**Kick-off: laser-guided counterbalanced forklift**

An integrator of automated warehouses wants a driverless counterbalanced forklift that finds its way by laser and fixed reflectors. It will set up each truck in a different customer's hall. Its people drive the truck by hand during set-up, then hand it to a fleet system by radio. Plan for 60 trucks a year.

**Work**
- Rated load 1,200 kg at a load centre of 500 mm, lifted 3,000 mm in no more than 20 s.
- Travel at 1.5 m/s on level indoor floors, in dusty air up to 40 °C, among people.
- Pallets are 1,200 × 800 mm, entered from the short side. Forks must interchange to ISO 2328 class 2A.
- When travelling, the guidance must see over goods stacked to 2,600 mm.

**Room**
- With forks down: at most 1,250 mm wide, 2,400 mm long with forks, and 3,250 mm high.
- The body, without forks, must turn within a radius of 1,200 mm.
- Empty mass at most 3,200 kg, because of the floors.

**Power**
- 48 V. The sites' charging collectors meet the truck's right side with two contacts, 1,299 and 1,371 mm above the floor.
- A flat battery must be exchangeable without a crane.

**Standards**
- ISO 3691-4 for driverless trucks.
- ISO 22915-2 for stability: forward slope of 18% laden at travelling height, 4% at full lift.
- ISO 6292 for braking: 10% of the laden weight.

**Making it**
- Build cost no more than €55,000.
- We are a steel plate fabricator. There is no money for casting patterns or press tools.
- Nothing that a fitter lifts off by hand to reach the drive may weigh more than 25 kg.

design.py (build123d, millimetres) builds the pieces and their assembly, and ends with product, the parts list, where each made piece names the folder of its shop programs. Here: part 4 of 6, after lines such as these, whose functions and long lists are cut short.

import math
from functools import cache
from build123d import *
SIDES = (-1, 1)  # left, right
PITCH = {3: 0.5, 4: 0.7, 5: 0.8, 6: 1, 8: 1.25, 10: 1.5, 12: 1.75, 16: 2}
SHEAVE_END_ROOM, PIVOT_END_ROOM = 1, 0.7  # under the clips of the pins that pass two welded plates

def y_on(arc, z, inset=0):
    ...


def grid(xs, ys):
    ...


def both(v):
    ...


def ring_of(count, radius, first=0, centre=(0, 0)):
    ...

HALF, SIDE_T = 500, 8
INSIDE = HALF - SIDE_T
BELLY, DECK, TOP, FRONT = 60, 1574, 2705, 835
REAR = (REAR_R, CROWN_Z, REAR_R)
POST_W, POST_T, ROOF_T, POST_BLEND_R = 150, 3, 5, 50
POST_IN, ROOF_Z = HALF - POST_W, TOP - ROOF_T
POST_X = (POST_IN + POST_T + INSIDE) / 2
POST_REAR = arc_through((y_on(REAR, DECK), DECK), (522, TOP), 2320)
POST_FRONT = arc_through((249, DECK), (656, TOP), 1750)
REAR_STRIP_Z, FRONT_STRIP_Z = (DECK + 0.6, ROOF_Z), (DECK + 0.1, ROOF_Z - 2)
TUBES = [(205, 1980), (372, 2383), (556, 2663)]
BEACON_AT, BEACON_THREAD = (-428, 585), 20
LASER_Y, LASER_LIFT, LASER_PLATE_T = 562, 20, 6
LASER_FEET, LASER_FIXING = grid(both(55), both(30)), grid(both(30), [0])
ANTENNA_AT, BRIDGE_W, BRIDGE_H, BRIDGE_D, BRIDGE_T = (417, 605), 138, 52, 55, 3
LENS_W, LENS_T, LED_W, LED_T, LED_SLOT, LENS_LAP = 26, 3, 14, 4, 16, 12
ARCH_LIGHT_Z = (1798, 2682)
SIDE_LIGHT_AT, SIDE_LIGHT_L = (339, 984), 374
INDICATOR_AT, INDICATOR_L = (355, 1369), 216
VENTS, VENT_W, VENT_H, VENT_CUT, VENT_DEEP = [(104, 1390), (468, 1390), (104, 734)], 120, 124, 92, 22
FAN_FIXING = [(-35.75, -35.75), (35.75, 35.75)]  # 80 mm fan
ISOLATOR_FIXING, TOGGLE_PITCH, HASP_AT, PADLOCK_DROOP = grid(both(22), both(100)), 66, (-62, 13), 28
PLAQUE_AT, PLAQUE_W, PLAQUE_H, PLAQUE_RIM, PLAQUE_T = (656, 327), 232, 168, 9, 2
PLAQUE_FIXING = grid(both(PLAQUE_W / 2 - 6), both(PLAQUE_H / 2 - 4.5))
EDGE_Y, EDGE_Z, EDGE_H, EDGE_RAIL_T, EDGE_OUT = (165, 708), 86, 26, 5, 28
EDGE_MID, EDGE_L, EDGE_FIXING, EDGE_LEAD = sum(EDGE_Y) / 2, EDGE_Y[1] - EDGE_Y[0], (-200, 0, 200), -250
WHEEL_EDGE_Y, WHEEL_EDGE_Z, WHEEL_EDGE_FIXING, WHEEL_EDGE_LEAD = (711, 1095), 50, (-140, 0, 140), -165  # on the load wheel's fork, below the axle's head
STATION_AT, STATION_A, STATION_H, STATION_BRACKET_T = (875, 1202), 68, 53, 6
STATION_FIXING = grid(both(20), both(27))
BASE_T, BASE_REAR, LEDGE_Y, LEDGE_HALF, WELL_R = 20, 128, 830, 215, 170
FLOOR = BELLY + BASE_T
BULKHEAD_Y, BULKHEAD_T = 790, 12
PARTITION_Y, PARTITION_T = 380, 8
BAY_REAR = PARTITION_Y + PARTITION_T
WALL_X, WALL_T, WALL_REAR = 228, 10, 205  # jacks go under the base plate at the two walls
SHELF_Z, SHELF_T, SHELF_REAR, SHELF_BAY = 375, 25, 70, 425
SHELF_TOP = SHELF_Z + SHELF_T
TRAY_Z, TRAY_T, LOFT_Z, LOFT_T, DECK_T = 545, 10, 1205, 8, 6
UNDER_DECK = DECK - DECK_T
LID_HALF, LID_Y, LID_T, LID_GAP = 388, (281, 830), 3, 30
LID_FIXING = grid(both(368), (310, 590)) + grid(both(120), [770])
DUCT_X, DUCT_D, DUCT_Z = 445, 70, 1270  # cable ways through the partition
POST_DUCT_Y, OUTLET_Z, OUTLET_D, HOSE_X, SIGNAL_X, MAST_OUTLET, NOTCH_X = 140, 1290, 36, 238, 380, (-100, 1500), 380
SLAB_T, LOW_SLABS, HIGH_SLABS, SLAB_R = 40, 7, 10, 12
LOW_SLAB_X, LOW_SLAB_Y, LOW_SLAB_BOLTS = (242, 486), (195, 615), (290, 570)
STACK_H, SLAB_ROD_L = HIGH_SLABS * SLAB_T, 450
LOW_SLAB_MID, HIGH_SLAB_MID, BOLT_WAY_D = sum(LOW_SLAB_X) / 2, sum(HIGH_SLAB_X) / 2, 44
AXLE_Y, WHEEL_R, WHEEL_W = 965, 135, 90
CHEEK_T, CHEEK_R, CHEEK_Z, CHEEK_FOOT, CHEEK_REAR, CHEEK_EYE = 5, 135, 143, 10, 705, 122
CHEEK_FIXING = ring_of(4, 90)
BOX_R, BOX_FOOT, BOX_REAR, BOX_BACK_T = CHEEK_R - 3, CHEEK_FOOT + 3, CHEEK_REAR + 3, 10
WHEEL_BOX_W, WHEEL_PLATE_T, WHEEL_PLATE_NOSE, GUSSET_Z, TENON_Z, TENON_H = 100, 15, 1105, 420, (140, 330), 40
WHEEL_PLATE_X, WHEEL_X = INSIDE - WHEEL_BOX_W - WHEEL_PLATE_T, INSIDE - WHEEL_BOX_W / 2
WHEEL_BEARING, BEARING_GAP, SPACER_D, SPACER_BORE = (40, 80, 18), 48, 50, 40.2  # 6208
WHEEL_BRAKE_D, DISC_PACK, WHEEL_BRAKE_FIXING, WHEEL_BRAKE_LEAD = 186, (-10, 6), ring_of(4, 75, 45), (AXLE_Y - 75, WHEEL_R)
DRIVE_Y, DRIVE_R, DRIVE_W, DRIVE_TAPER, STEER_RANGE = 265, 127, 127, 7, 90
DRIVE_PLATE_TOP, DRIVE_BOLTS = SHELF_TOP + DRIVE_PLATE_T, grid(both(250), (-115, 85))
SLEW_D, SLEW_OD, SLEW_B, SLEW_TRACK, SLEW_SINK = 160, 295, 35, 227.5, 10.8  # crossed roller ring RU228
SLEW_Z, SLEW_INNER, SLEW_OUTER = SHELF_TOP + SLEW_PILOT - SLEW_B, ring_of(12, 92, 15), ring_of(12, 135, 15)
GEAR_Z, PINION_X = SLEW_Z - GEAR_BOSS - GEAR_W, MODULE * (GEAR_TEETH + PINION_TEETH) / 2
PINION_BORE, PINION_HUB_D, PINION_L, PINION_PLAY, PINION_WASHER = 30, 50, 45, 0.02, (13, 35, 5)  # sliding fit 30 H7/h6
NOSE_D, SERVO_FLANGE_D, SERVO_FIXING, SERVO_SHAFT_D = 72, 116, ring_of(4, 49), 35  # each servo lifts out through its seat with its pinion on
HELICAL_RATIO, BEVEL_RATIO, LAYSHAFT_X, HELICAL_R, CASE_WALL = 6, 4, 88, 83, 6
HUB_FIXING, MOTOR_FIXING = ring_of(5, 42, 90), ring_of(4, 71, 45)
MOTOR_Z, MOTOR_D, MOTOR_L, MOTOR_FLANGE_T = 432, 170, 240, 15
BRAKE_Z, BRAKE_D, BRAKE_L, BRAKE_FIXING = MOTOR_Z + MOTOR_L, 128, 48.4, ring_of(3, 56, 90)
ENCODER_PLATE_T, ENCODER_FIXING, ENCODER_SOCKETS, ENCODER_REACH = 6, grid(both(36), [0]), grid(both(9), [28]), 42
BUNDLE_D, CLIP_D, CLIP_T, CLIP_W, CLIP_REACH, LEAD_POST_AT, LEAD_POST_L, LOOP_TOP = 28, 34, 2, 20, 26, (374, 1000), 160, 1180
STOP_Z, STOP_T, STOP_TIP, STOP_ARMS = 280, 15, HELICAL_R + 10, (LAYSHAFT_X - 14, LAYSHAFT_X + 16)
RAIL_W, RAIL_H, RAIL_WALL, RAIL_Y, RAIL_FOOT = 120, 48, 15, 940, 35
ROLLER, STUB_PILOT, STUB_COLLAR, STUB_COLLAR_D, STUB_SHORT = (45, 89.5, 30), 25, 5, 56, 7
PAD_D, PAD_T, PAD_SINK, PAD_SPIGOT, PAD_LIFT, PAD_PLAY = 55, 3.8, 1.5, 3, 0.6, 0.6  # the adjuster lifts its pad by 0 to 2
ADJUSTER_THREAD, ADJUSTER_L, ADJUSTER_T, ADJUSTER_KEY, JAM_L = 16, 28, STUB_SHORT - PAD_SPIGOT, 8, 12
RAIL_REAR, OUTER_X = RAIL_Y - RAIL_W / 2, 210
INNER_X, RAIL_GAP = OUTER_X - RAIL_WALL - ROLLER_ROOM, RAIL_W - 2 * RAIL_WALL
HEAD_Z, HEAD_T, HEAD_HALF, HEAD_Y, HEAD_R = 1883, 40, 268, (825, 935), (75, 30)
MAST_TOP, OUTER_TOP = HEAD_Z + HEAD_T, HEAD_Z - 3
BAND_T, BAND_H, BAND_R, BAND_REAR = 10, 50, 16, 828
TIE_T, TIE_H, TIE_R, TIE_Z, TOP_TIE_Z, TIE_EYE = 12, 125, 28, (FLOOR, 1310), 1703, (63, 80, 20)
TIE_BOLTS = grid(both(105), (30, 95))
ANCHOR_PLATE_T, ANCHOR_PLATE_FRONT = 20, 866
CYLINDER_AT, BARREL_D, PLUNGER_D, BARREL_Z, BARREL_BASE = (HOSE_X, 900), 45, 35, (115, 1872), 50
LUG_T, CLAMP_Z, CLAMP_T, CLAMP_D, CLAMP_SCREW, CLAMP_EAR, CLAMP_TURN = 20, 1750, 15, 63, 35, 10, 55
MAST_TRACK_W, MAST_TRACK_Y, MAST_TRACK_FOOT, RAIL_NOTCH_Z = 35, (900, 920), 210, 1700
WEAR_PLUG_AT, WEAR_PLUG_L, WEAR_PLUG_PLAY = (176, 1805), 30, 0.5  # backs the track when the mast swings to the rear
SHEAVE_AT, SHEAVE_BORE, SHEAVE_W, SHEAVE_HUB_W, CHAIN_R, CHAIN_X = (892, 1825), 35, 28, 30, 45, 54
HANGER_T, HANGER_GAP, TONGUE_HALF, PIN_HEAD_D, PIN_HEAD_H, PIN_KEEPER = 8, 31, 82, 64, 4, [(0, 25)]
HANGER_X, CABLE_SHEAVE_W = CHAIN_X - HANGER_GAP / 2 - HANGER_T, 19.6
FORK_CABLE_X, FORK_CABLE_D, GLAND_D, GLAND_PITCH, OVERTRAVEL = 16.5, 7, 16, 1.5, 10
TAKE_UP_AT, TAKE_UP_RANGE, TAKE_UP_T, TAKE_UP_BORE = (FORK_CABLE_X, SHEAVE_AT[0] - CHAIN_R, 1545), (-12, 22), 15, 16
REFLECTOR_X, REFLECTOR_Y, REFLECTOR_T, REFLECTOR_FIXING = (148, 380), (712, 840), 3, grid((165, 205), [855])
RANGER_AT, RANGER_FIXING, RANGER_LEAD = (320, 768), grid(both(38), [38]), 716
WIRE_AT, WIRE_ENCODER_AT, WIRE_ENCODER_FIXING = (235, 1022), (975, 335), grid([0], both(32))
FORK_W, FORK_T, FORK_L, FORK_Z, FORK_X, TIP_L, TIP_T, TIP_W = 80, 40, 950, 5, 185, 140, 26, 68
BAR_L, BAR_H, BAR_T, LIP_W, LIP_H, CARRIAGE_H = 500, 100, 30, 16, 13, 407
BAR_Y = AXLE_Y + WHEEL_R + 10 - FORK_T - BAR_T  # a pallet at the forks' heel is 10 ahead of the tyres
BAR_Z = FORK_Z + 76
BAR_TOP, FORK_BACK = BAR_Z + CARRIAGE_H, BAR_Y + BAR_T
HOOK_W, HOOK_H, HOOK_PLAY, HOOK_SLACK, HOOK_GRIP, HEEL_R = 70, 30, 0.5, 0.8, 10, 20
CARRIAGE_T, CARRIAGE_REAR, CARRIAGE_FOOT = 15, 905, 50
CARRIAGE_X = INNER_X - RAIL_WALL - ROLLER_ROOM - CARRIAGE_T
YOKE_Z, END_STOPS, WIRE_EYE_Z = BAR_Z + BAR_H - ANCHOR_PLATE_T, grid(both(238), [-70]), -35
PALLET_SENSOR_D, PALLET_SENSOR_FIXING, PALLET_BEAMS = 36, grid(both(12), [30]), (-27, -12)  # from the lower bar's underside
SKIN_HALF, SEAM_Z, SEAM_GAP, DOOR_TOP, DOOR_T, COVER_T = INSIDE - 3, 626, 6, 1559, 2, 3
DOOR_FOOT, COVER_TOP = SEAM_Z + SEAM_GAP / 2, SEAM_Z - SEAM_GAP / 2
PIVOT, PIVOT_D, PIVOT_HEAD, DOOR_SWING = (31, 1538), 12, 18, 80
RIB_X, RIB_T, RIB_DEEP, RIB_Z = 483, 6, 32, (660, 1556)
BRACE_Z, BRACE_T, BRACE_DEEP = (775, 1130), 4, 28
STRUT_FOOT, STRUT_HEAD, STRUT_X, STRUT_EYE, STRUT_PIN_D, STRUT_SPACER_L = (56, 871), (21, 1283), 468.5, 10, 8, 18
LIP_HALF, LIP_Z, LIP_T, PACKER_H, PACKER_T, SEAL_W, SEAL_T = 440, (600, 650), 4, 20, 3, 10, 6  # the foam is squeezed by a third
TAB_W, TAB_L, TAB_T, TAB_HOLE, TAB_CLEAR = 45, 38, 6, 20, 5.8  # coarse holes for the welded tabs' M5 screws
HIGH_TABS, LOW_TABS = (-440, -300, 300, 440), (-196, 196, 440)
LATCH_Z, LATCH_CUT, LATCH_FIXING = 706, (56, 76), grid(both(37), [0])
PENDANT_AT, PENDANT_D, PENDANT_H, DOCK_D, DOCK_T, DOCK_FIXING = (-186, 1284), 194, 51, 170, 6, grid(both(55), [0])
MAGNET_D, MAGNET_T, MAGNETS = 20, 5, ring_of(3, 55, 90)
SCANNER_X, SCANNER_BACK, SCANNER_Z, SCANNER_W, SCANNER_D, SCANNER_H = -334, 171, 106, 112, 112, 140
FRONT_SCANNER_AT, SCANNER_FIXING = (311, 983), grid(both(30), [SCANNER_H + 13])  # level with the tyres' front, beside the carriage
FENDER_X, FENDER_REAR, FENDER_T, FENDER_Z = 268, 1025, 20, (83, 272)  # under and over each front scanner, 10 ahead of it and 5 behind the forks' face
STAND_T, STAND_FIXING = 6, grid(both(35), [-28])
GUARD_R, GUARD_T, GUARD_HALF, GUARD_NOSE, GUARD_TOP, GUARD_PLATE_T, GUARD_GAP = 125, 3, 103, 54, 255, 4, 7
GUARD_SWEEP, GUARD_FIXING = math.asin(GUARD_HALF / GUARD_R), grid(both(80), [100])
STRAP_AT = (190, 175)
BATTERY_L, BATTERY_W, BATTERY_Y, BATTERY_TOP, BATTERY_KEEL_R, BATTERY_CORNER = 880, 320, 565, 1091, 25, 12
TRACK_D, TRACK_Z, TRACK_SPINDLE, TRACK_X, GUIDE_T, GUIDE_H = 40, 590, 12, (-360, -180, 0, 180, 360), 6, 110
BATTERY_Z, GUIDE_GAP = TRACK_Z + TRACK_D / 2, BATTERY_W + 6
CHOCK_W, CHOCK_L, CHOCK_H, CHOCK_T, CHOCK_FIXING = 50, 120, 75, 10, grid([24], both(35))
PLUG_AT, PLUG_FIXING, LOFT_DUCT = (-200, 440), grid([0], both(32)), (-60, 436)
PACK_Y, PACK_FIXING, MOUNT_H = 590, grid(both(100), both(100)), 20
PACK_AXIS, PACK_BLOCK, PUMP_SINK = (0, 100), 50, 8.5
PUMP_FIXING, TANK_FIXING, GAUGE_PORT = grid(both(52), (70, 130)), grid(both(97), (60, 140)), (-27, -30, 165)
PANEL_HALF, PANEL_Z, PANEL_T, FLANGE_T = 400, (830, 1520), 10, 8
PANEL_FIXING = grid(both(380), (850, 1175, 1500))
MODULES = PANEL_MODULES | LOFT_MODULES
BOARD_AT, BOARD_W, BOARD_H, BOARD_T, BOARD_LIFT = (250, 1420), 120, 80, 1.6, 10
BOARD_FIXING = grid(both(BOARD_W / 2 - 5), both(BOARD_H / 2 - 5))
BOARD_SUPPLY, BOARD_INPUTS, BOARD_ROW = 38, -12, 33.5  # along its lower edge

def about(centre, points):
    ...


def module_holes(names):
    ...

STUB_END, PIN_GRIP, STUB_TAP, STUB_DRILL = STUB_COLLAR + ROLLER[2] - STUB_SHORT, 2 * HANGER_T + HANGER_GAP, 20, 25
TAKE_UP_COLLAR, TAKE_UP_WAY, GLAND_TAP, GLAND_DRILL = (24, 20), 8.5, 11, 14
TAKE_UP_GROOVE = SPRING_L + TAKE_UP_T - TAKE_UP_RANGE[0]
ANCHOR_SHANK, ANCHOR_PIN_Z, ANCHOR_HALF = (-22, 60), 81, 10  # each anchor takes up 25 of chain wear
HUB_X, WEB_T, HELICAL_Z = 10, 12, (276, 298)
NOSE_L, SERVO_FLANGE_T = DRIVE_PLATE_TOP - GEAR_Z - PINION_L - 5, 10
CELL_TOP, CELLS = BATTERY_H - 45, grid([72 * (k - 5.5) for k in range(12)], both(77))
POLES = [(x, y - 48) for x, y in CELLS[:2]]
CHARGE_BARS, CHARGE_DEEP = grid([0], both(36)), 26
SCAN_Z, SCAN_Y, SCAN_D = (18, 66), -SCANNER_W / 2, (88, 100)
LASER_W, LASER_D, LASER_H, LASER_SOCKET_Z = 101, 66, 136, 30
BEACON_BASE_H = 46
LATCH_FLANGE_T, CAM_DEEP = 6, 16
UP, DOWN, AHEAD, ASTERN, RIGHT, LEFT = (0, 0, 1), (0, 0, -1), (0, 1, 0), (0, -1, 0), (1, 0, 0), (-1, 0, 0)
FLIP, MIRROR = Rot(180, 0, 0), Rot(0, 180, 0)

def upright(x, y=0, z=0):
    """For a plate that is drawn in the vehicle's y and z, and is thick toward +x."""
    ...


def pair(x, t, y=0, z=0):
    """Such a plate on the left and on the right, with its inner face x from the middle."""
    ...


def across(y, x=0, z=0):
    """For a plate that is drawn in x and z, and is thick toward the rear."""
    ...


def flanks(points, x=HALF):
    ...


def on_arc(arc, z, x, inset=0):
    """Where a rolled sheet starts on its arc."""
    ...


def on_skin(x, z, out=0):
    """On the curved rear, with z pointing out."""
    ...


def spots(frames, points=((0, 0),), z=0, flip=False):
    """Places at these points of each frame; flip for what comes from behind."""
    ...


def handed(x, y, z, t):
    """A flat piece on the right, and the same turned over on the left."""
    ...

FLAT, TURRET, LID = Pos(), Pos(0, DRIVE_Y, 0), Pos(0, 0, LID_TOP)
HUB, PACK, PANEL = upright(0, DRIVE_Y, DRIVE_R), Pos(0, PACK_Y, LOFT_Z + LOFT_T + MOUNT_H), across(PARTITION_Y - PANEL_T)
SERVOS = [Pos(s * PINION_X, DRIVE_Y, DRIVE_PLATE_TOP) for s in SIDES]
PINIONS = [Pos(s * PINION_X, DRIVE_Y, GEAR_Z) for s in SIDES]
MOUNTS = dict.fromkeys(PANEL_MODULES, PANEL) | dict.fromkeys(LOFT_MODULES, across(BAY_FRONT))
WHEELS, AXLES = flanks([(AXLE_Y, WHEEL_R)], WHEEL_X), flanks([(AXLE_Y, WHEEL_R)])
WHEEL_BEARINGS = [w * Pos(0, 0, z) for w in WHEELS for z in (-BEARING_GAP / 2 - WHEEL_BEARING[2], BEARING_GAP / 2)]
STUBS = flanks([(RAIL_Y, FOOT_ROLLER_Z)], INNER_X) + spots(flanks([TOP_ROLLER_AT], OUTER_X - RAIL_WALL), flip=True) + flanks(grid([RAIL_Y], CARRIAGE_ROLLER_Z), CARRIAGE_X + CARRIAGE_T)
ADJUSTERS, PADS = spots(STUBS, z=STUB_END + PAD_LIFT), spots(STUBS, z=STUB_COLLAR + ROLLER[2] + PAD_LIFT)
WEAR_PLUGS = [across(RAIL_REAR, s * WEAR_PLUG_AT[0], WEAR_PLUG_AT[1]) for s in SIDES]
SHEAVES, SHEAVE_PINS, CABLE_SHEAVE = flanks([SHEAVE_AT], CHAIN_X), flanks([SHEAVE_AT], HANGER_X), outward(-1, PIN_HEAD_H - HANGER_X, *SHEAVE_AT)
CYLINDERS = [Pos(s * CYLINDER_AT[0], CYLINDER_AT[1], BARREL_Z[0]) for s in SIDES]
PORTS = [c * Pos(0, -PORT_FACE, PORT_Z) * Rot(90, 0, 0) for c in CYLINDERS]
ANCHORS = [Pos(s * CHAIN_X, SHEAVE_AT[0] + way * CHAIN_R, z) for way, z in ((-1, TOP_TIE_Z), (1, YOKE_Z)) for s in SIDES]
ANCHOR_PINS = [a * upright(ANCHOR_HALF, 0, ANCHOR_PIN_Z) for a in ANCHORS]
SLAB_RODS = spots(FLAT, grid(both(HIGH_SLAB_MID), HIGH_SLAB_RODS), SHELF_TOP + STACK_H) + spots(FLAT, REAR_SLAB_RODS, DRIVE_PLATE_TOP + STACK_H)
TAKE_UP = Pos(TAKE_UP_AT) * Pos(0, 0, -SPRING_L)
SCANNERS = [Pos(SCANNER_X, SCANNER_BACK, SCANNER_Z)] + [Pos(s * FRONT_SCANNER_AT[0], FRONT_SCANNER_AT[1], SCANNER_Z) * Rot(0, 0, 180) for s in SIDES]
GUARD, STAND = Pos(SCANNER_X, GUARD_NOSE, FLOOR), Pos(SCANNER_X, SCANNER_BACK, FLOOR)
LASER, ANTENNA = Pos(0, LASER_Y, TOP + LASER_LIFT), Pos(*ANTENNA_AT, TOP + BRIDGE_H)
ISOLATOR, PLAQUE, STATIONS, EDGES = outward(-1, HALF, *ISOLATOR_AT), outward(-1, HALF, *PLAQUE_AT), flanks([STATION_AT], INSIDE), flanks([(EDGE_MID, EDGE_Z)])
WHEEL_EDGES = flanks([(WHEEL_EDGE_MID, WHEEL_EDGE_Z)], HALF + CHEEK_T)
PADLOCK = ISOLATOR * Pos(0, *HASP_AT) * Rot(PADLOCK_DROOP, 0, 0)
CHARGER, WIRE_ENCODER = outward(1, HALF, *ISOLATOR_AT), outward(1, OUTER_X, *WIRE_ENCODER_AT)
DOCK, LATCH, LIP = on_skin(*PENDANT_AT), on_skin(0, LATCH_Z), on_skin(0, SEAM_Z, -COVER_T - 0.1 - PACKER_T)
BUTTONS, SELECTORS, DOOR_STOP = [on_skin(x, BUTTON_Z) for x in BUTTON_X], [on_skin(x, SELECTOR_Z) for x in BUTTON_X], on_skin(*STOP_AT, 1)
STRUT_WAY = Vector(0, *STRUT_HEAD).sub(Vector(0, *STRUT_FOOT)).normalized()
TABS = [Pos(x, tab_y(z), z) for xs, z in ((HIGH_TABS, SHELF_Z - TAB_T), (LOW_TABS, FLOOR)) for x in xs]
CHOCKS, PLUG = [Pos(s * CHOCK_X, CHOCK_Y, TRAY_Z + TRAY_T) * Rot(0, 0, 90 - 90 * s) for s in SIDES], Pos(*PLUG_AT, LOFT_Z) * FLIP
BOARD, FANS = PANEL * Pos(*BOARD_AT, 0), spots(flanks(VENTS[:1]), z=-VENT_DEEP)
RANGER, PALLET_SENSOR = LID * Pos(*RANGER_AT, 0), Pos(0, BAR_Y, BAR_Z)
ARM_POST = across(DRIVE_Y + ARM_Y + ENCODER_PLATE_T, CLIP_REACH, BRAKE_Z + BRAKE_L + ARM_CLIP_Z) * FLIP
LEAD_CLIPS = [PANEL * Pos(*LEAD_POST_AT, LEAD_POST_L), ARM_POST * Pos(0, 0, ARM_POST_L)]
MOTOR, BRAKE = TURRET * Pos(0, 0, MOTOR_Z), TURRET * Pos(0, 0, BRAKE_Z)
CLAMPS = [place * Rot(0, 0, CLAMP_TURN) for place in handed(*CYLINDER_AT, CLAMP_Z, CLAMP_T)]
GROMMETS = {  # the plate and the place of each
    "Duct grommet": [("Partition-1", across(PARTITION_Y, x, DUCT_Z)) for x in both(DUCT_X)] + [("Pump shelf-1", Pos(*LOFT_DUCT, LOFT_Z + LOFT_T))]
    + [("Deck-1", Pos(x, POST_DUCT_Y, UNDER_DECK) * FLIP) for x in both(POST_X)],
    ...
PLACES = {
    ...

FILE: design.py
    "Drive wall": pair(WALL_X, WALL_T), "Steering stop": [Pos(-WALL_X, DRIVE_Y, STOP_Z)], "Bulkhead": [across(BULKHEAD_Y)],
    "Drive shelf": [Pos(0, 0, SHELF_Z)], "Partition": [across(BAY_REAR)], "Battery shelf": [Pos(0, 0, TRAY_Z)],
    "Battery guide": [Pos(0, BATTERY_Y, TRAY_Z + TRAY_T) * Rot(0, 0, angle) * across(-GUIDE_GAP / 2) for angle in (0, 180)],
    "Pump shelf": [Pos(0, 0, LOFT_Z)], "Deck": [Pos(0, 0, UNDER_DECK)], "Wheel plate": pair(WHEEL_PLATE_X, WHEEL_PLATE_T),
    "Wheel box back": [across(BOX_REAR + BOX_BACK_T, s * WHEEL_X, BOX_FOOT) for s in SIDES],
    "Scanner arm": [across(FRONT_SCANNER_AT[1], s * FRONT_SCANNER_AT[0], SCANNER_Z + SCANNER_FIXING[0][1]) * Rot(0, 0, 90 - 90 * s) for s in SIDES],
    "Scanner fender": [place for z in FENDER_Z for place in handed(0, 0, z, FENDER_T)], "Take-up bracket": [Pos(TAKE_UP_AT)],
    "Station bracket": pair(INSIDE - STATION_H - STATION_BRACKET_T, STATION_BRACKET_T, *STATION_AT),
    "Post cheek": pair(POST_IN, POST_T), "Cross tube": [upright(0, *p) for p in TUBES], "Sensor plate": [Pos(0, 0, ROOF_Z)],
    "Post back": [on_arc(POST_REAR, REAR_STRIP_Z[0], s * POST_X) for s in SIDES],
    "Post front": [on_arc(POST_FRONT, FRONT_STRIP_Z[0], s * POST_X, -POST_T) for s in SIDES],
    "Antenna bridge": [ANTENNA * Rot(-90, 0, 0)],
    "Low counterweight": [Pos(s * LOW_SLAB_MID, 0, FLOOR + k * SLAB_T) for k in range(LOW_SLABS) for s in SIDES],
    "High counterweight": [place for k in range(HIGH_SLABS) for place in handed(0, 0, SHELF_TOP + k * SLAB_T, SLAB_T)],
    "Rear counterweight": [Pos(0, 0, DRIVE_PLATE_TOP + k * SLAB_T) for k in range(HIGH_SLABS)],
    "Counterweight screw": spots(FLAT, grid(both(LOW_SLAB_MID), LOW_SLAB_BOLTS), FLOOR + LOW_SLABS * SLAB_T),
    "Counterweight rod": spots(SLAB_RODS, z=SLAB_ROD_L - STACK_H - SHELF_T), "Counterweight washer": SLAB_RODS, "Counterweight nut": spots(SLAB_RODS, z=3),
    # load wheels
    "Load wheel": WHEELS, "Load tyre": WHEELS, "Wheel bearing outer": WHEEL_BEARINGS, "Wheel bearing inner": WHEEL_BEARINGS,
    "Bearing spacer": spots(WHEELS, z=-BEARING_GAP / 2), "Wheel brake": WHEELS, "Wheel brake discs": spots(WHEELS, z=DISC_PACK[0] + 0.1),
    "Wheel brake screw": spots(AXLES, WHEEL_BRAKE_FIXING, WHEEL_PLATE_X - HALF, flip=True),
    "Axle": AXLES, "Axle nut": spots(AXLES, z=WHEEL_PLATE_X - HALF, flip=True),
    "Left cheek": pair(HALF, CHEEK_T, AXLE_Y, WHEEL_R)[:1], "Right cheek": pair(HALF, CHEEK_T, AXLE_Y, WHEEL_R)[1:], "Cheek screw": spots(AXLES, CHEEK_FIXING, CHEEK_T),
    # drive and steering
    "Drive plate": spots(TURRET, z=SHELF_TOP), "Drive plate screw": spots(TURRET, DRIVE_BOLTS, DRIVE_PLATE_TOP),
    "Slewing ring outer": spots(TURRET, z=SLEW_Z), "Slewing ring inner": spots(TURRET, z=SLEW_Z), "Ring gear": spots(TURRET, z=GEAR_Z),
    "Outer ring screw": spots(TURRET, SLEW_OUTER, SLEW_Z + SLEW_SINK, flip=True), "Inner ring screw": spots(TURRET, SLEW_INNER, SLEW_Z + SLEW_B - SLEW_SINK),
    "Gear case": [TURRET], "Layshaft": spots(TURRET, [(LAYSHAFT_X, 0)]), "Output shaft": [HUB], "Drive wheel": [HUB], "Drive tyre": [HUB],
    "Wheel screw": spots(HUB, HUB_FIXING, HUB_X - WEB_T, flip=True),
    "Traction stator": [MOTOR], "Traction rotor": [TURRET], "Motor screw": spots(MOTOR, MOTOR_FIXING, MOTOR_FLANGE_T),
    "Brake body": [BRAKE], "Brake disc": [BRAKE], "Encoder plate": spots(BRAKE, z=BRAKE_L), "Brake screw": spots(BRAKE, BRAKE_FIXING, BRAKE_L + ENCODER_PLATE_T),
    "Traction encoder": spots(BRAKE, z=BRAKE_L + ENCODER_PLATE_T), "Encoder screw": spots(BRAKE, ENCODER_FIXING, BRAKE_L + ENCODER_PLATE_T + 5),
    "Steering motor": SERVOS[:1], "Steering shaft": PINIONS[:1], "Steering encoder": SERVOS[1:], "Encoder shaft": PINIONS[1:],
    "Servo screw": spots(SERVOS, SERVO_FIXING, SERVO_FLANGE_T), "Pinion": PINIONS, "Pinion washer": spots(PINIONS, flip=True), "Pinion screw": spots(PINIONS, z=-PINION_WASHER[2], flip=True),
    # mast
    "Left outer rail": [Pos(-OUTER_X, RAIL_Y, RAIL_FOOT) * Rot(0, 0, -90)], "Outer rail": [Pos(OUTER_X, RAIL_Y, RAIL_FOOT) * Rot(0, 0, 90)],
    "Wear plug": spots(WEAR_PLUGS, z=WEAR_PLUG_L + WEAR_PLUG_PLAY + RAIL_REAR - MAST_TRACK_Y[0]), "Wear plug nut": WEAR_PLUGS,
    "Mast track": [Pos(s * (INNER_X + MAST_TRACK_W / 2), 0, 0) for s in SIDES],
    "Inner rail": [Pos(s * INNER_X, RAIL_Y, RAIL_FOOT) * Rot(0, 0, 90 * s) for s in SIDES],
    "Mast tie": [Pos(0, BULKHEAD_Y, z) for z in TIE_Z], "Top tie": [Pos(0, BULKHEAD_Y, TOP_TIE_Z)], "Anchor plate": [Pos(0, SHEAVE_AT[0] - CHAIN_R, TOP_TIE_Z)],
    "Mast screw": spots([across(BULKHEAD_Y + TIE_T, z=z) for z in TIE_Z], TIE_BOLTS, flip=True),
    "Cylinder lug": handed(*CYLINDER_AT, BARREL_Z[0] - LUG_T, LUG_T), "Cylinder clamp": CLAMPS,
    "Clamp screw": [c * Pos(CLAMP_SCREW, -CLAMP_EAR, CLAMP_T / 2) * Rot(90, 0, 0) for c in CLAMPS],
    "Cylinder barrel": CYLINDERS, "Plunger": spots(CYLINDERS, z=BARREL_BASE), "Barrel screw": spots(CYLINDERS, z=-LUG_T, flip=True),
    "Burst valve": PORTS, "Hose banjo": PORTS, "Plunger bolt": spots(CYLINDERS, z=MAST_TOP - BARREL_Z[0]),
    "Mast head": [Pos(0, 0, HEAD_Z)], "Head band": [Pos(0, BAND_REAR, HEAD_Z - BAND_H)], "Foot tie": [across(RAIL_REAR, z=RAIL_FOOT)],
    "Sheave hanger": pair(HANGER_X, HANGER_T, *SHEAVE_AT) + pair(CHAIN_X + HANGER_GAP / 2, HANGER_T, *SHEAVE_AT), "Sheave stub": SHEAVE_PINS,
    "Keeper screw": spots(SHEAVE_PINS, PIN_KEEPER, -PIN_HEAD_H, flip=True),
    "Chain sheave": spots(SHEAVES, z=-SHEAVE_W / 2), "Sheave inner ring": spots(SHEAVES, z=-SHEAVE_HUB_W / 2), "Sheave clip": spots(SHEAVE_PINS, z=PIN_GRIP + SHEAVE_END_ROOM + 0.05),
    "Cable sheave": spots(CABLE_SHEAVE, z=0.2), "Cable sheave screw": [CABLE_SHEAVE],
    "Roller stub": STUBS, "Mast roller": spots(STUBS, z=STUB_COLLAR), "Roller inner ring": spots(STUBS, z=STUB_COLLAR),
    "Pad adjuster": ADJUSTERS, "Jam screw": spots(ADJUSTERS, z=-ADJUSTER_L - JAM_L, flip=True), "Thrust pad": PADS, "Pad screw": spots(PADS, z=PAD_T - PAD_SINK),
    "Chain anchor": ANCHORS, "Anchor lock nut": spots(ANCHORS, z=ANCHOR_PLATE_T), "Anchor nut": spots(ANCHORS, flip=True),
    "Lift chain": ANCHORS, "Anchor pin": ANCHOR_PINS, "Anchor pin clip": spots(ANCHOR_PINS, z=-2 * ANCHOR_HALF - 0.92),
    "Reflector": [Pos(0, 0, MAST_TOP)], "Reflector screw": spots(FLAT, REFLECTOR_FIXING, MAST_TOP + REFLECTOR_T),
    "Height encoder": [WIRE_ENCODER], "Height encoder screw": spots(WIRE_ENCODER, WIRE_ENCODER_FIXING, FLANGE_T), "Wire eye": [across(BAR_Y, WIRE_AT[0], BAR_TOP + WIRE_EYE_Z)],
    # carriage
    "Carriage plate": pair(CARRIAGE_X, CARRIAGE_T), "Carriage bar": [Pos(0, BAR_Y, BAR_Z) * MIRROR, Pos(0, BAR_Y, BAR_TOP)], "Chain yoke": [Pos(0, SHEAVE_AT[0] + CHAIN_R, YOKE_Z)],
    "Fork": [upright(s * FORK_X, FORK_BACK, FORK_Z) for s in SIDES], "Fork lock screw": spots(FLAT, grid(both(FORK_X), [FORK_BACK - LIP_W / 2]), BAR_TOP + HOOK_H),
    "Fork stop screw": spots(across(FORK_BACK, z=BAR_TOP), END_STOPS, flip=True),
    "Pallet sensor": [PALLET_SENSOR], "Pallet sensor screw": spots(PALLET_SENSOR * across(-PALLET_SENSOR_D), PALLET_SENSOR_FIXING),
    "Take-up sleeve": [TAKE_UP], "Take-up spring": [TAKE_UP], "Take-up clip": spots(TAKE_UP, z=TAKE_UP_GROOVE),
    "Cable gland": [TAKE_UP * Pos(0, 0, -TAKE_UP_COLLAR[1]) * FLIP, Pos(FORK_CABLE_X, SHEAVE_AT[0] + CHAIN_R, YOKE_Z + ANCHOR_PLATE_T)],
    # supply and controls
    "Battery roller": [across(BATTERY_Y, x, TRACK_Z) for x in TRACK_X], "Battery tray": [Pos(0, BATTERY_Y, BATTERY_Z)], "Battery cells": [Pos(0, BATTERY_Y, BATTERY_Z)],
    "Battery chock": CHOCKS, "Chock screw": spots(CHOCKS, CHOCK_FIXING, CHOCK_T), "Battery plug": [PLUG], "Plug screw": spots(PLUG, PLUG_FIXING, FLANGE_T),
    "Rubber mount": spots(PACK, PACK_FIXING, -MOUNT_H), "Valve block": [PACK], "Pump motor": [PACK], "Oil tank": [PACK], "Pack screw": spots(PACK, PACK_FIXING, FLANGE_T),
    "Pump screw": spots(PACK * upright(PUMP_SINK - PACK_BLOCK), PUMP_FIXING, flip=True), "Tank screw": spots(PACK * upright(-PACK_BLOCK - FLANGE_T), TANK_FIXING, flip=True),
    "Isolator": [ISOLATOR], "Isolator toggle": spots(ISOLATOR, grid([0], both(TOGGLE_PITCH / 2)), -4), "Isolator screw": spots(ISOLATOR, ISOLATOR_FIXING),
    "Padlock": [PADLOCK], "Padlock shackle": [PADLOCK],
    "Charging plate": [CHARGER], "Charging bar": spots(CHARGER, CHARGE_BARS), "Charging plate screw": spots(CHARGER, ISOLATOR_FIXING),
    "Pressure sensor": [PACK * Pos(GAUGE_PORT)], "Lead post": spots(PANEL, [LEAD_POST_AT]), "Arm post": [ARM_POST], "Cable clip": LEAD_CLIPS, "Cable clip screw": spots(LEAD_CLIPS, z=CLIP_T),
    "Control panel": [across(PARTITION_Y)], "Panel screw": spots(PANEL, PANEL_FIXING),
    **{name: spots(MOUNTS[name], [MODULES[name][0]]) for name in MODULES},
    "Module screw": [p for name in MODULES for p in spots(MOUNTS[name], module_holes([name]), FLANGE_T)],
    "Board spacer": spots(BOARD, BOARD_FIXING), "Signal board": spots(BOARD, z=BOARD_LIFT), "Board screw": spots(BOARD, BOARD_FIXING, BOARD_LIFT + BOARD_T),
    # sensors and lights
    "Scanner": SCANNERS, "Scanner window": spots(SCANNERS, [(0, SCAN_Y)]), "Scanner stand": [STAND],
    "Rear scanner screw": spots(SCANNERS[0] * Rot(90, 0, 0), SCANNER_FIXING, FLANGE_T), "Front scanner screw": spots([s * Rot(90, 0, 0) for s in SCANNERS[1:]], SCANNER_FIXING, FLANGE_T),
    "Guard plate": [GUARD, GUARD * Pos(0, 0, GUARD_TOP - FLOOR - GUARD_PLATE_T)],
    "Guard wall": [GUARD * Pos(0, GUARD_R, GUARD_PLATE_T) * Rot(0, 0, math.degrees(GUARD_SWEEP)) * Plane((0, -GUARD_R, 0), x_dir=LEFT, z_dir=AHEAD).location],
    "Guard side": [Pos(SCANNER_X, 0, 0) * p for p in pair(GUARD_HALF - GUARD_PLATE_T, GUARD_PLATE_T, GUARD_NOSE, FLOOR + GUARD_PLATE_T)],
    "Guard screw": spots(STAND, STAND_FIXING, STAND_T) + spots(GUARD, GUARD_FIXING, GUARD_PLATE_T),
    "Laser plate": [LASER], "Laser spacer": spots(LASER, LASER_FEET, -LASER_LIFT), "Levelling screw": spots(LASER, LASER_FEET, LASER_PLATE_T),
    "Navigation laser": spots(LASER, z=LASER_PLATE_T), "Laser head": spots(LASER, z=LASER_PLATE_T + LASER_H), "Laser screw": spots(LASER, LASER_FIXING, flip=True),
    "Beacon base": [Pos(*BEACON_AT, TOP)], "Beacon lens": [Pos(*BEACON_AT, TOP + BEACON_BASE_H)], "Antenna": [ANTENNA], "Antenna nut": spots(ANTENNA, z=-BRIDGE_T, flip=True),
    "Height sensor": [RANGER], "Height sensor screw": spots(RANGER, RANGER_FIXING, 5), "Height sensor nut": spots(RANGER, RANGER_FIXING, -LID_T, flip=True),
    **{name: [place for _, place in seats] for name, seats in GROMMETS.items()},
    "Arch lens": [on_arc(POST_REAR, ARCH_LIGHT_Z[0], s * POST_X, -LENS_T) for s in SIDES], "Arch LED strip": [on_arc(POST_REAR, ARCH_LIGHT_Z[0], s * POST_X) for s in SIDES],
    "Side lens": flanks([SIDE_LIGHT_AT]), "Side LED strip": flanks([SIDE_LIGHT_AT]), "Indicator lens": flanks([INDICATOR_AT]), "Indicator LED strip": flanks([INDICATOR_AT]),
    "Stop station": STATIONS, "Station collar": STATIONS, "Station head": STATIONS, "Station screw": spots(STATIONS, STATION_FIXING, -STATION_H - STATION_BRACKET_T, flip=True),
    # fittings of the sides and the deck
    "Vent": flanks(VENTS), "Vent filter": flanks(VENTS), "Fan": FANS, "Fan screw": spots(FANS, FAN_FIXING, -25, flip=True),
    "Plaque": [PLAQUE], "Plaque face": spots(PLAQUE, z=PLAQUE_T), "Plaque screw": spots(PLAQUE, PLAQUE_FIXING, PLAQUE_T),
    "Edge rail": EDGES, "Safety edge": EDGES, "Edge screw": spots(EDGES, grid(EDGE_FIXING, [0]), EDGE_RAIL_T),
    "Wheel edge rail": WHEEL_EDGES, "Wheel edge": WHEEL_EDGES, "Wheel edge screw": spots(WHEEL_EDGES, grid(WHEEL_EDGE_FIXING, [0]), EDGE_RAIL_T),
    "Static strap": [Pos(*STRAP_AT, BELLY)], "Strap screw": spots(FLAT, [STRAP_AT], BELLY - 3, flip=True),
    "Lid": [LID * MIRROR], "Lid spacer": spots(FLAT, LID_FIXING, DECK), "Lid screw": spots(LID, LID_FIXING),
    # lower cover and door
    "Lower cover": [on_arc(REAR, BELLY, 0)], "Lip packer": [LIP], "Cover lip": spots(LIP, z=-LIP_T), "Door seal": [LIP], "Cover tab": TABS,
    "High cover screw": spots(TABS[:len(HIGH_TABS)], [(0, TAB_HOLE)], TAB_T + SHELF_T), "Low cover screw": spots(TABS[len(HIGH_TABS):], [(0, TAB_HOLE)], -BASE_T, flip=True),
    "Door": [on_arc(REAR, DOOR_FOOT, 0)], "Door rib": pair(RIB_X, RIB_T), "Door stud": spots(flanks([STRUT_HEAD], RIB_X), flip=True), "Strut pin": spots(flanks([STRUT_FOOT]), flip=True), "Pivot pin": flanks([PIVOT]),
    "Door brace": [on_skin(0, z, -DOOR_T) * Rot(-90, 0, 0) * Pos(0, 0, -BRACE_T / 2) for z in BRACE_Z], "Strut spacer": spots(flanks([STRUT_FOOT], INSIDE), flip=True),
    "Pivot clip": [p * Rot(0, 0, 90) for p in flanks([PIVOT], RIB_X - PIVOT_END_ROOM - 1.12)],
    "Gas spring tube": [Plane((s * STRUT_X, *STRUT_HEAD), x_dir=RIGHT, z_dir=STRUT_WAY).location for s in SIDES],
    "Gas spring rod": [Plane((s * STRUT_X, *STRUT_FOOT), x_dir=RIGHT, z_dir=STRUT_WAY).location for s in SIDES],
    "Gas spring clip": [p * Rot(0, 0, 90) for at in (STRUT_FOOT, STRUT_HEAD) for p in flanks([at], STRUT_X - STRUT_EYE / 2 - 0.95)],
    "Latch housing": [LATCH], "Latch handle": [LATCH], "Latch cam": [LATCH], "Cam washer": spots(LATCH, z=-2.1 - CAM_DEEP, flip=True), "Cam screw": spots(LATCH, z=-3.7 - CAM_DEEP, flip=True),
    "Door screw": spots(LATCH, LATCH_FIXING, -DOOR_T, flip=True) + spots(DOCK, DOCK_FIXING, -DOOR_T, flip=True),
    "Pendant dock": [DOCK], "Cable hook": spots(DOCK, z=DOCK_T / 2), "Pendant": spots(DOCK, z=DOCK_T), "Pendant magnet": spots(DOCK, MAGNETS, DOCK_T),
    "Stop legend": spots(DOOR_STOP, z=-1), "Stop collar": [DOOR_STOP], "Stop head": [DOOR_STOP], "Stop nut": spots(DOOR_STOP, z=-1 - DOOR_T), "Stop contacts": [DOOR_STOP],
    "Button bezel": BUTTONS, "Blue cap": BUTTONS[:1], "Green cap": BUTTONS[1:2], "Clear cap": BUTTONS[2:], "Button nut": spots(BUTTONS, z=-DOOR_T), "Button contacts": BUTTONS,
    "Selector bezel": SELECTORS, "Selector grip": [SELECTORS[0] * Rot(0, 0, -45)], "Selector key": [s * Rot(0, 0, -45) for s in SELECTORS[1:]],
    "Selector nut": spots(SELECTORS, z=-DOOR_T), "Selector contacts": SELECTORS,
}


def placed(name, piece):
    return [place * piece for place in PLACES[name]]


# ---------------------------------------------------------------- words for the product's description
S355, S235, ALLOY, STAINLESS = "structural steel S355", "mild steel S235", "alloy steel 42CrMo4", "stainless steel 304"
CASE_STEEL, ALUMINIUM, ACRYLIC, ACETAL = "case-hardening steel 16MnCr5", "aluminium 5052-H32", "acrylic", "acetal (POM)"

GREY, LIGHT, BLACK, ZINC, BLACKENED, BRUSHED = "#737476 paint", "#88898b paint", "#1b1b1c paint", "zinc steel", "blackened steel", "stainless steel"
RED, YELLOW, CYAN = "#e0333c plastic", "#e8cf3a plastic", "#45eef5 plastic"
DRIVE_UNIT = "wheel drive unit: AC motor 48 V 3 kW 2700 rpm, spring brake 8 N m 24 V with lockable hand release, helical-bevel gearbox 24:1"
STEERING_MOTOR = "servo motor 48 V 750 W 3000 rpm with planetary gearbox 50:1, keyed shaft 30"
ANGLE_ENCODER = "two-channel safety encoder, absolute multi-turn, PL d, with bearing block and two separate outputs, 24 V"
SLEWING_RING = "bolted crossed roller bearing 160 x 295 x 35, both rings counterbored, static 173 kN"
LOAD_WHEEL, DRIVE_WHEEL = "polyurethane load wheel 270 x 90, 2000 kg, hub keyed for a brake", "polyurethane drive wheel 254 x 127 (10 x 5 in), 2500 kg"
CYLINDER = "single-acting hydraulic plunger cylinder 35 x 1500, 180 bar"
MANIFOLD = "hydraulic manifold with gear pump 4.5 cm3, filter, check, relief (180 bar) and 24 V proportional lowering valve with hand override"
MAST_ROLLER = "mast roller, sealed cylindrical roller bearing 45 x 89.5 x 30, static 72 kN"
CHAIN_SHEAVE = "chain roller, sealed ball bearing 35 x 77 x 28, flanged, inner ring 30 wide"
WHEEL_BRAKE, CHARGE_PLATE = "spring-applied multi-disc load wheel brake 170 N m, 24 V 40 W, with two M8 release holes", "two-pole charging contact plate, 200 A 80 V DC"
CONTACTOR = "line contactor 200 A, 48 V DC, coil 24 V, with mirror contact"
BATTERY, ISOLATOR_UNIT = "lead traction battery 48 V 250 Ah in its steel tray", "lockable two-pole battery isolator, 250 A 80 V DC"
SAFETY_SCANNER, NAVIGATOR = "safety laser scanner, 24 V 8 W", "navigation laser scanner, 360 degrees, 24 V 36 W"
BEACON, FILTER_VENT = "amber LED beacon, 24 V 5 W", "snap-in filter vent for a 92 x 92 cut-out"
STOP_STATION, STOP_BUTTON = "emergency stop station 68 x 68, 2 NC", "emergency stop button 22 mm, twist release, 2 NC, with legend"
PUSH_BUTTON, SELECTOR = "industrial push button 22 mm, 1 NO, lit 24 V", "industrial selector 22 mm, 1 NO, maintained"
GAS_SPRING, DOOR_LATCH = "gas spring with eyes 10/22, stroke 300, length 704, 250 N", "flush T-handle quarter-turn latch with cam"


def thread(male, d, pitch, start, end):
    return {"male": male, "d": d, "pitch": pitch, "from": start, "to": end}


def tapped(d, points, z0, z1, pitch=None):
    return [thread(False, d, pitch or PITCH[d], (x, y, z0), (x, y, z1)) for x, y in points]


def tapped_x(d, points, x0, x1):
    return [thread(False, d, PITCH[d], (x0, y, z), (x1, y, z)) for y, z in points]


BARREL_THREAD, NUT_THREAD = [thread(True, 22, 1.5, (0, 0, -1), (0, 0, -14))], tapped(22, [(0, 0)], 0, -6, 1.5)


def made(name, material, finish, threads=()):
    return {name: {"folder": name.lower().replace(" ", "_").replace("-", "_"), "material": material, "finish": finish, **({"threads": threads} if threads else {})}}


def post_threads(length):
    return tapped(6, [(0, 0)], length, length - 14) + [thread(True, 6, PITCH[6], (0, 0, 0), (0, 0, -9))]


def bought(name, sold_as, material, finish, grams, threads=(), **more):
    return {name: {"bought": sold_as, "material": material, "finish": finish, "grams": grams, **({"threads": threads} if threads else {}), **more}}


def standard(name, sold_as):
    return {name: {"bought": sold_as}}


def copies(*names, only=None):
    """The copies of these pieces, or those with the given numbers."""
    return [f"{name}-{k}" for name in names for k in only or range(1, len(PLACES[name]) + 1)]


def each(first, second, how):
    """Joins each copy of the first piece to the second's copy of the same number, or to its only one."""
    ones, others = copies(first), copies(second)
    return [[a, others[k * len(others) // len(ones)], how] for k, a in enumerate(ones)]


def welds(name, *others):
    """Fillet welds from each copy of a piece to these copies."""
    return [[a, b, "weld"] for a in copies(name) for b in others]


def put(names, way=None, travel=100, **more):
    step = {"put": [names] if isinstance(names, str) else names, **more}
    return {**step, "from": way, "travel": travel} if way else step


def axially(*names, travel=60, only=None, sense=1):
    """Steps that bring copies in along their own z, those of one direction together; several names are the parts of one unit."""
    ways = {}
    for k in only or range(1, len(PLACES[names[0]]) + 1):
        way = tuple(round(sense * v, 4) + 0 for v in Plane(PLACES[names[0]][k - 1]).z_dir)
        ways.setdefault(way, []).extend(copies(*names, only=[k]))
    return [put(group, way, travel) for way, group in ways.items()]


def sideways(name, travel=100, sense=1):
    """The left copy from the left and the right one from the right."""
    return [put(copy, (sense * s, 0, 0), travel) for copy, s in zip(copies(name), SIDES)]


def group(name, steps, way=None, travel=100, **more):
    """Built aside, then put in as one."""
    return [{"group": name, "steps": steps}, put("@" + name, way, travel, **more)]


def anchors(*numbers):
    """Each chain anchor goes in with its lock nut on, and takes its nut from below."""
    steps = [step for k in numbers for step in group(f"anchor {k}", [
        put(f"Chain anchor-{k}"), put(f"Anchor lock nut-{k}", DOWN), put(f"Lift chain-{k}", UP, 30), *axially("Anchor pin", only=[k]), put(f"Anchor pin clip-{k}", ASTERN, 20)], UP, 180)]
    return steps + axially("Anchor nut", only=numbers)


def rollers(*numbers):
    """Each roller is pressed on its stub, and its pad screwed to the adjuster."""
    parts = (["Roller stub"], ["Mast roller", "Roller inner ring"], ["Pad adjuster"], ["Thrust pad"], ["Pad screw"])
    return [step for names in parts for step in axially(*names, only=numbers)] + axially("Jam screw", only=numbers, travel=20)


def servo(k, body, shaft):
    """The pinion slides on over its key, and the end screw clamps it against the shaft's shoulder with 40 N m; the servo then goes in through its seat."""
    steps = [put(copies(body, shaft)), put(f"Pinion-{k}", DOWN), *axially("Pinion washer", only=[k]), *axially("Pinion screw", only=[k])]
    return group(body.lower(), steps, UP, 120)


def hinge(name, on, at, axis, **more):
    return {"name": name, "type": "hinge", "on": on, "moves": name, "at": tuple(at), "axis": tuple(axis), **more}


# ---------------------------------------------------------------- cables and hoses
# Fixed runs are tied to the panel and the walls every 200; the ties and the plugs at the cables' ends are left out
PLUS, MINUS, PHASE, SIGNAL, SAFETY, BUS = "#b3201c rubber", "black rubber", "#d9731a rubber", "#55575a rubber", "#d8c23a rubber", "#4b3a8c rubber"


def course(d, *way):
    """Straight runs with bends of three and a half diameters; a name changes the body that holds the cable."""
    body, corners = "frame", []
    for item in way:
        if isinstance(item, str):
            body = item
        else:
            corners.append((body, Vector(item)))
    runs = [b - a for (_, a), (_, b) in zip(corners, corners[1:])]
    room = [run.length * (0.95 if k in (0, len(runs) - 1) else 0.49) for k, run in enumerate(runs)]
    through = [(*corners[0], runs[0])]
    for k, ((body, at), before, after) in enumerate(zip(corners[1:], runs, runs[1:])):
        lead = min(max(3.5 * d * math.tan(math.radians(before.get_angle(after)) / 2), 18), room[k], room[k + 1])
        through += [(body, at - before.normalized() * lead, before), (body, at + after.normalized() * lead, after)]
    through.append((*corners[-1], runs[-1]))
    return [[body, [round(v, 1) for v in at], [round(v, 3) for v in run.normalized()]] for body, at, run in through]


def cable(d, finish, start, *moves):
    """Each move is the next corner, a body's name, or the coordinates that change, such as to(z=900)."""
    way, at = [start], tuple(start)
    for move in moves:
        if not isinstance(move, str):
            move = at = tuple(old if new is None else new for old, new in zip(at, move))
        way.append(move)
    return {"d": d, "finish": finish, "through": course(d, *way)}


def to(x=None, y=None, z=None):
    return x, y, z


def over_sheave(rising, falling):
    """Two lengths made one by a bight over a sheave of the inner mast."""
    x, (y, z) = rising["through"][-1][1][0], SHEAVE_AT
    bight = [["inner mast", (x, y - CHAIN_R * math.cos(a), z + CHAIN_R * math.sin(a)), (0, math.sin(a), math.cos(a))] for a in map(math.radians, range(0, 181, 45))]
    return {**rising, "through": rising["through"] + bight + [["carriage", *point[1:]] for point in falling["through"]]}


BUNDLE = ring_of(3, 6, 90) + ring_of(3, 10.6, 30)  # three phases, with three thin leads in their gaps


TRUNK_X, TRUNK_Y, UNDER_DRIVES = 104, 300, 845  # the thin leads come down between two drives, and all keep out of the turret's sweep


def bundle_at(k, clip):
    """A lead's place in the clip on the panel's post (0) or on the turret (1); the arch turns the bundle over."""
    (u, v), (x, y, z) = BUNDLE[k], point(LEAD_CLIPS[clip], -CLIP_REACH, 0, CLIP_D / 2)
    return x + (u if clip else -u), y + v, z


def over_turret(k, d, finish, fixed, turning):
    """One lead of the bundle, which stands in a free arch 700 long. The turret's clip is on the steering axis, so the arch keeps its place and only twists."""
    post, arm = bundle_at(k, 0), bundle_at(k, 1)
    rising = cable(d, finish, *fixed, to(*post[:2]), to(z=post[2] + CLIP_W))
    falling = cable(d, finish, (*arm[:2], arm[2] + CLIP_W), *turning)
    crown = ["frame", ((post[0] + arm[0]) / 2, (post[1] + arm[1]) / 2, LOOP_TOP - BUNDLE[k][0]), (arm[0] - post[0], arm[1] - post[1], 0)]
    return {**rising, "through": rising["through"] + [crown] + [["turret", *p[1:]] for p in falling["through"]]}


def motor_phase(k):
    """From the traction drive, along the panel's foot, over the arch, and through the arm's window to the terminal box."""
    start, way = stud("Traction drive", k, -1), (0, -1, 1)[k + 1]
    fixed = [start, to(z=UNDER_DRIVES), to(x=start[0] + 62, y=351 - 11 * k), to(x=178 - 11 * k), to(y=193 - 11 * k), to(x=270, z=UNDER_DRIVES + 14 * (k > 0))]
    box = point(MOTOR, 22 * way, -96, MOTOR_L - 5)
    return over_turret(k + 1, 10, PHASE, fixed, [to(z=775 + 13 * abs(way)), to(*box[:2]), box])


def point(place, x=0, y=0, z=0):
    return tuple((place * Pos(x, y, z)).position)


def device(name, u, v, out):
    return point(MOUNTS[name], *about(MODULES[name][0], [(u, v)])[0], out)


def stud(name, column, row):
    """The side of a motor drive's stud: supply in the top row, phases in the lower one."""
    _, w, h, deep = MODULES[name]
    return device(name, column * (w / 4 - 8), row * (h / 2 - 7), deep + 6.5)


def signal_plug(name, u, v=0):
    return device(name, u, v, MODULES[name][3] + 16)


def plug_side(name, u, v):
    """On the rim of a drive's signal plug, where a lead leaves flat along the drive."""
    return device(name, u, v, MODULES[name][3] + 8)


def contact(name, u, v=0):
    """The side of a contactor's stud."""
    return device(f"{name} contactor", u, v, MODULES[f"{name} contactor"][3] + 6.5)


def socket(k):
    return device("Vehicle computer", 30 * k - 75, -79, 30)


def safety(k, row=-1):
    """The safety controller's terminals, in steps from its back left corner."""
    return device("Safety controller", 10 * k - 55, 50 * row, 16 + 7 * k)


def relay(column, row=0):
    """The first stretch of a lead from the front of one of the safety controller's six modules."""
    return [device("Safety controller", 23 * column - 57.5, 25 * row - 30, MODULES["Safety controller"][3]), to(y=240 - 9 * row)]


def fused(k):
    return device("Terminal strip", 12 * k - 60, 22.5, 20)


def board(u, row=1):
    return point(BOARD, u, row * (BOARD_ROW + 4), BOARD_LIFT + BOARD_T + 4)


def up_post(x, top):
    """Through the deck and up the middle of an arch post."""
    return [(x, POST_DUCT_Y, 1530), to(z=1640), *[(x, (y_on(POST_REAR, z) + y_on(POST_FRONT, z)) / 2, z) for z in range(1760, top, 200)]]


def power_cables():
    poles = [point(PLACES["Battery cells"][0], *p, CELL_TOP + 16) for p in POLES]
    plug = lambda end, k: point(PLUG, 70 * end, 10 * k, 24)
    isolator = lambda k, row: point(ISOLATOR, 16 * k, 70 * row, -SIDE_T - 72)
    fuse, charger = lambda k, name="Main": device(f"{name} fuse", 43 * k, 0, 34), lambda k: point(CHARGER, *CHARGE_BARS[k], -SIDE_T - CHARGE_DEEP - 12)
    branch = lambda name, k: device(f"{name} fuse", 33 * k, 0, 30)
    steer, drive, pump = "Steering drive", "Traction drive", "Pump drive"
    return [
        cable(12, MINUS, poles[0], to(y=plug(-1, 1)[1], z=plug(-1, 1)[2]), plug(-1, 1)),
        cable(12, MINUS, poles[1], to(z=1125), (-350, *plug(-1, -1)[1:]), plug(-1, -1)),
        *[cable(12, colour, plug(1, k), to(x=LOFT_DUCT[0]), to(z=isolator(k, -1)[2]), to(x=-352 - 10 * k), to(y=isolator(k, -1)[1]), isolator(k, -1)) for k, colour in ((1, PLUS), (-1, MINUS))],
        cable(12, PLUS, isolator(1, 1), to(x=-374), to(y=510), (-458, 450, 1284), to(y=fuse(-1)[1]), to(z=fuse(-1)[2]), fuse(-1)),
        cable(12, MINUS, isolator(-1, 1), to(x=-356), to(y=510), (-446, 450, 1252), to(y=contact("Return", 0)[1]), to(z=contact("Return", 0)[2]), contact("Return", -24)),
        cable(12, MINUS, contact("Return", 24), to(x=-280), (-240, stud(drive, 1, 1)[1] - 24, 1100), to(x=stud(drive, 1, 1)[0]), stud(drive, 1, 1)),
        cable(12, PLUS, fuse(1), to(x=-215), (-195, contact("Line", 0)[1], None), contact("Line", -24)),
        cable(12, PLUS, contact("Line", 17, -7), to(z=1125), (stud(drive, -1, 1)[0], stud(drive, -1, 1)[1], 1070), stud(drive, -1, 1)),
        *[cable(d, colour, stud(drive, k, 1), (None, stud(drive, k, 1)[1] + 14 * k - 4, z), (stud(name, k, 1)[0], None, None), stud(name, k, 1))
          for name, d, z, k, colour in ((pump, 12, 1076, -1, PLUS), (pump, 12, 1076, 1, MINUS), (steer, 7, 1046, 1, MINUS))],
        cable(7, PLUS, stud(drive, -1, 1), (None, 285, 1062), (-120, *branch("Steering", 1)[1:]), branch("Steering", 1)),
        cable(7, PLUS, branch("Steering", -1), to(x=stud(steer, -1, 1)[0]), (None, stud(steer, -1, 1)[1], 1030), stud(steer, -1, 1)),
        cable(4, PLUS, contact("Line", -17, -7), to(z=1140), (None, *branch("Control", -1)[1:]), branch("Control", -1)),
        cable(4, PLUS, branch("Control", 1), to(x=0), device("Converter", -50, -45, 30)),
        cable(4, MINUS, contact("Return", -17, 7), to(z=1150), to(y=318), to(x=-30), (37, 345, 1105), device("Converter", -13, -45, 25)),
        *[cable(3, PLUS, contact("Line", 17 * s, 7), to(z=1250 + 28 * (s > 0)), to(y=352), *way, device("Precharge resistor", -24 * s, 0, 18))
          for s, way in ((-1, []), (1, [to(x=-340), to(z=1250)]))],
        cable(12, PLUS, contact("Line", -17, 7), to(z=1235), (-100, 262, 1260), to(x=170), (220, *contact("Charge", 0)[1:]), contact("Charge", -24)),
        cable(12, PLUS, contact("Charge", 24), to(x=400), (DUCT_X - 10, 300, 1150), to(z=DUCT_Z - 26), to(y=480), (400, 530, 1262), (400, *charger(0)[1:]), charger(0)),
        cable(12, MINUS, isolator(-1, 1), (-365, 680, 1470), to(x=-110), (-45, *fuse(-1, "Charge")[1:]), fuse(-1, "Charge")),
        cable(12, MINUS, fuse(1, "Charge"), to(x=112), (175, *contact("Charge return", 0)[1:]), contact("Charge return", -24)),
        cable(12, MINUS, contact("Charge return", 24), to(x=400), (408, charger(1)[1], charger(1)[2]), charger(1)),
        cable(8, SIGNAL, device("Converter", 74, 0, 20), device("Terminal strip", -74, 0, 20)),
        *[motor_phase(k) for k in (-1, 0, 1)],
        *[cable(10, PHASE, stud(pump, k, -1), to(z=836 + 12 * k), to(x=450 - 12 * k), to(z=DUCT_Z - 14), to(y=450), to(y=PACK_Y - 20 * k - 60, z=1418), to(x=380, y=PACK_Y - 20 * k),
                point(PACK, 280, -20 * k, 185)) for k in (-1, 0, 1)],
        cable(11, PHASE, stud(steer, 0, -1), to(z=850), (-PINION_X, DRIVE_Y, 800), point(SERVOS[0], z=295)),
    ]


def to_mast(s, k):
    """Through the partition, the pump's loft and the bulkhead; k is the lead's place in the row."""
    return [to(z=DUCT_Z + 6 + 4 * k), to(x=s * (DUCT_X - 18)), to(y=440), (s * (SIGNAL_X + 3.5 * k), 540, OUTLET_Z), to(y=BULKHEAD_Y + 26)]


def encoder_lead(k):
    """From the turret's clip, forward over the encoder."""
    socket = point(BRAKE, ENCODER_SOCKETS[k][0], ENCODER_REACH, BRAKE_L + ENCODER_PLATE_T + ENCODER_SOCKETS[k][1])
    return [to(z=socket[2] + 46), to(y=socket[1] + 24), to(z=socket[2]), socket]


def down_trunk(k, z):
    """From under the safety controller, down the gap between the traction and the pump drive."""
    return [to(z=1310 + 8 * k), to(x=TRUNK_X + 8 * k, y=TRUNK_Y), to(z=z)]
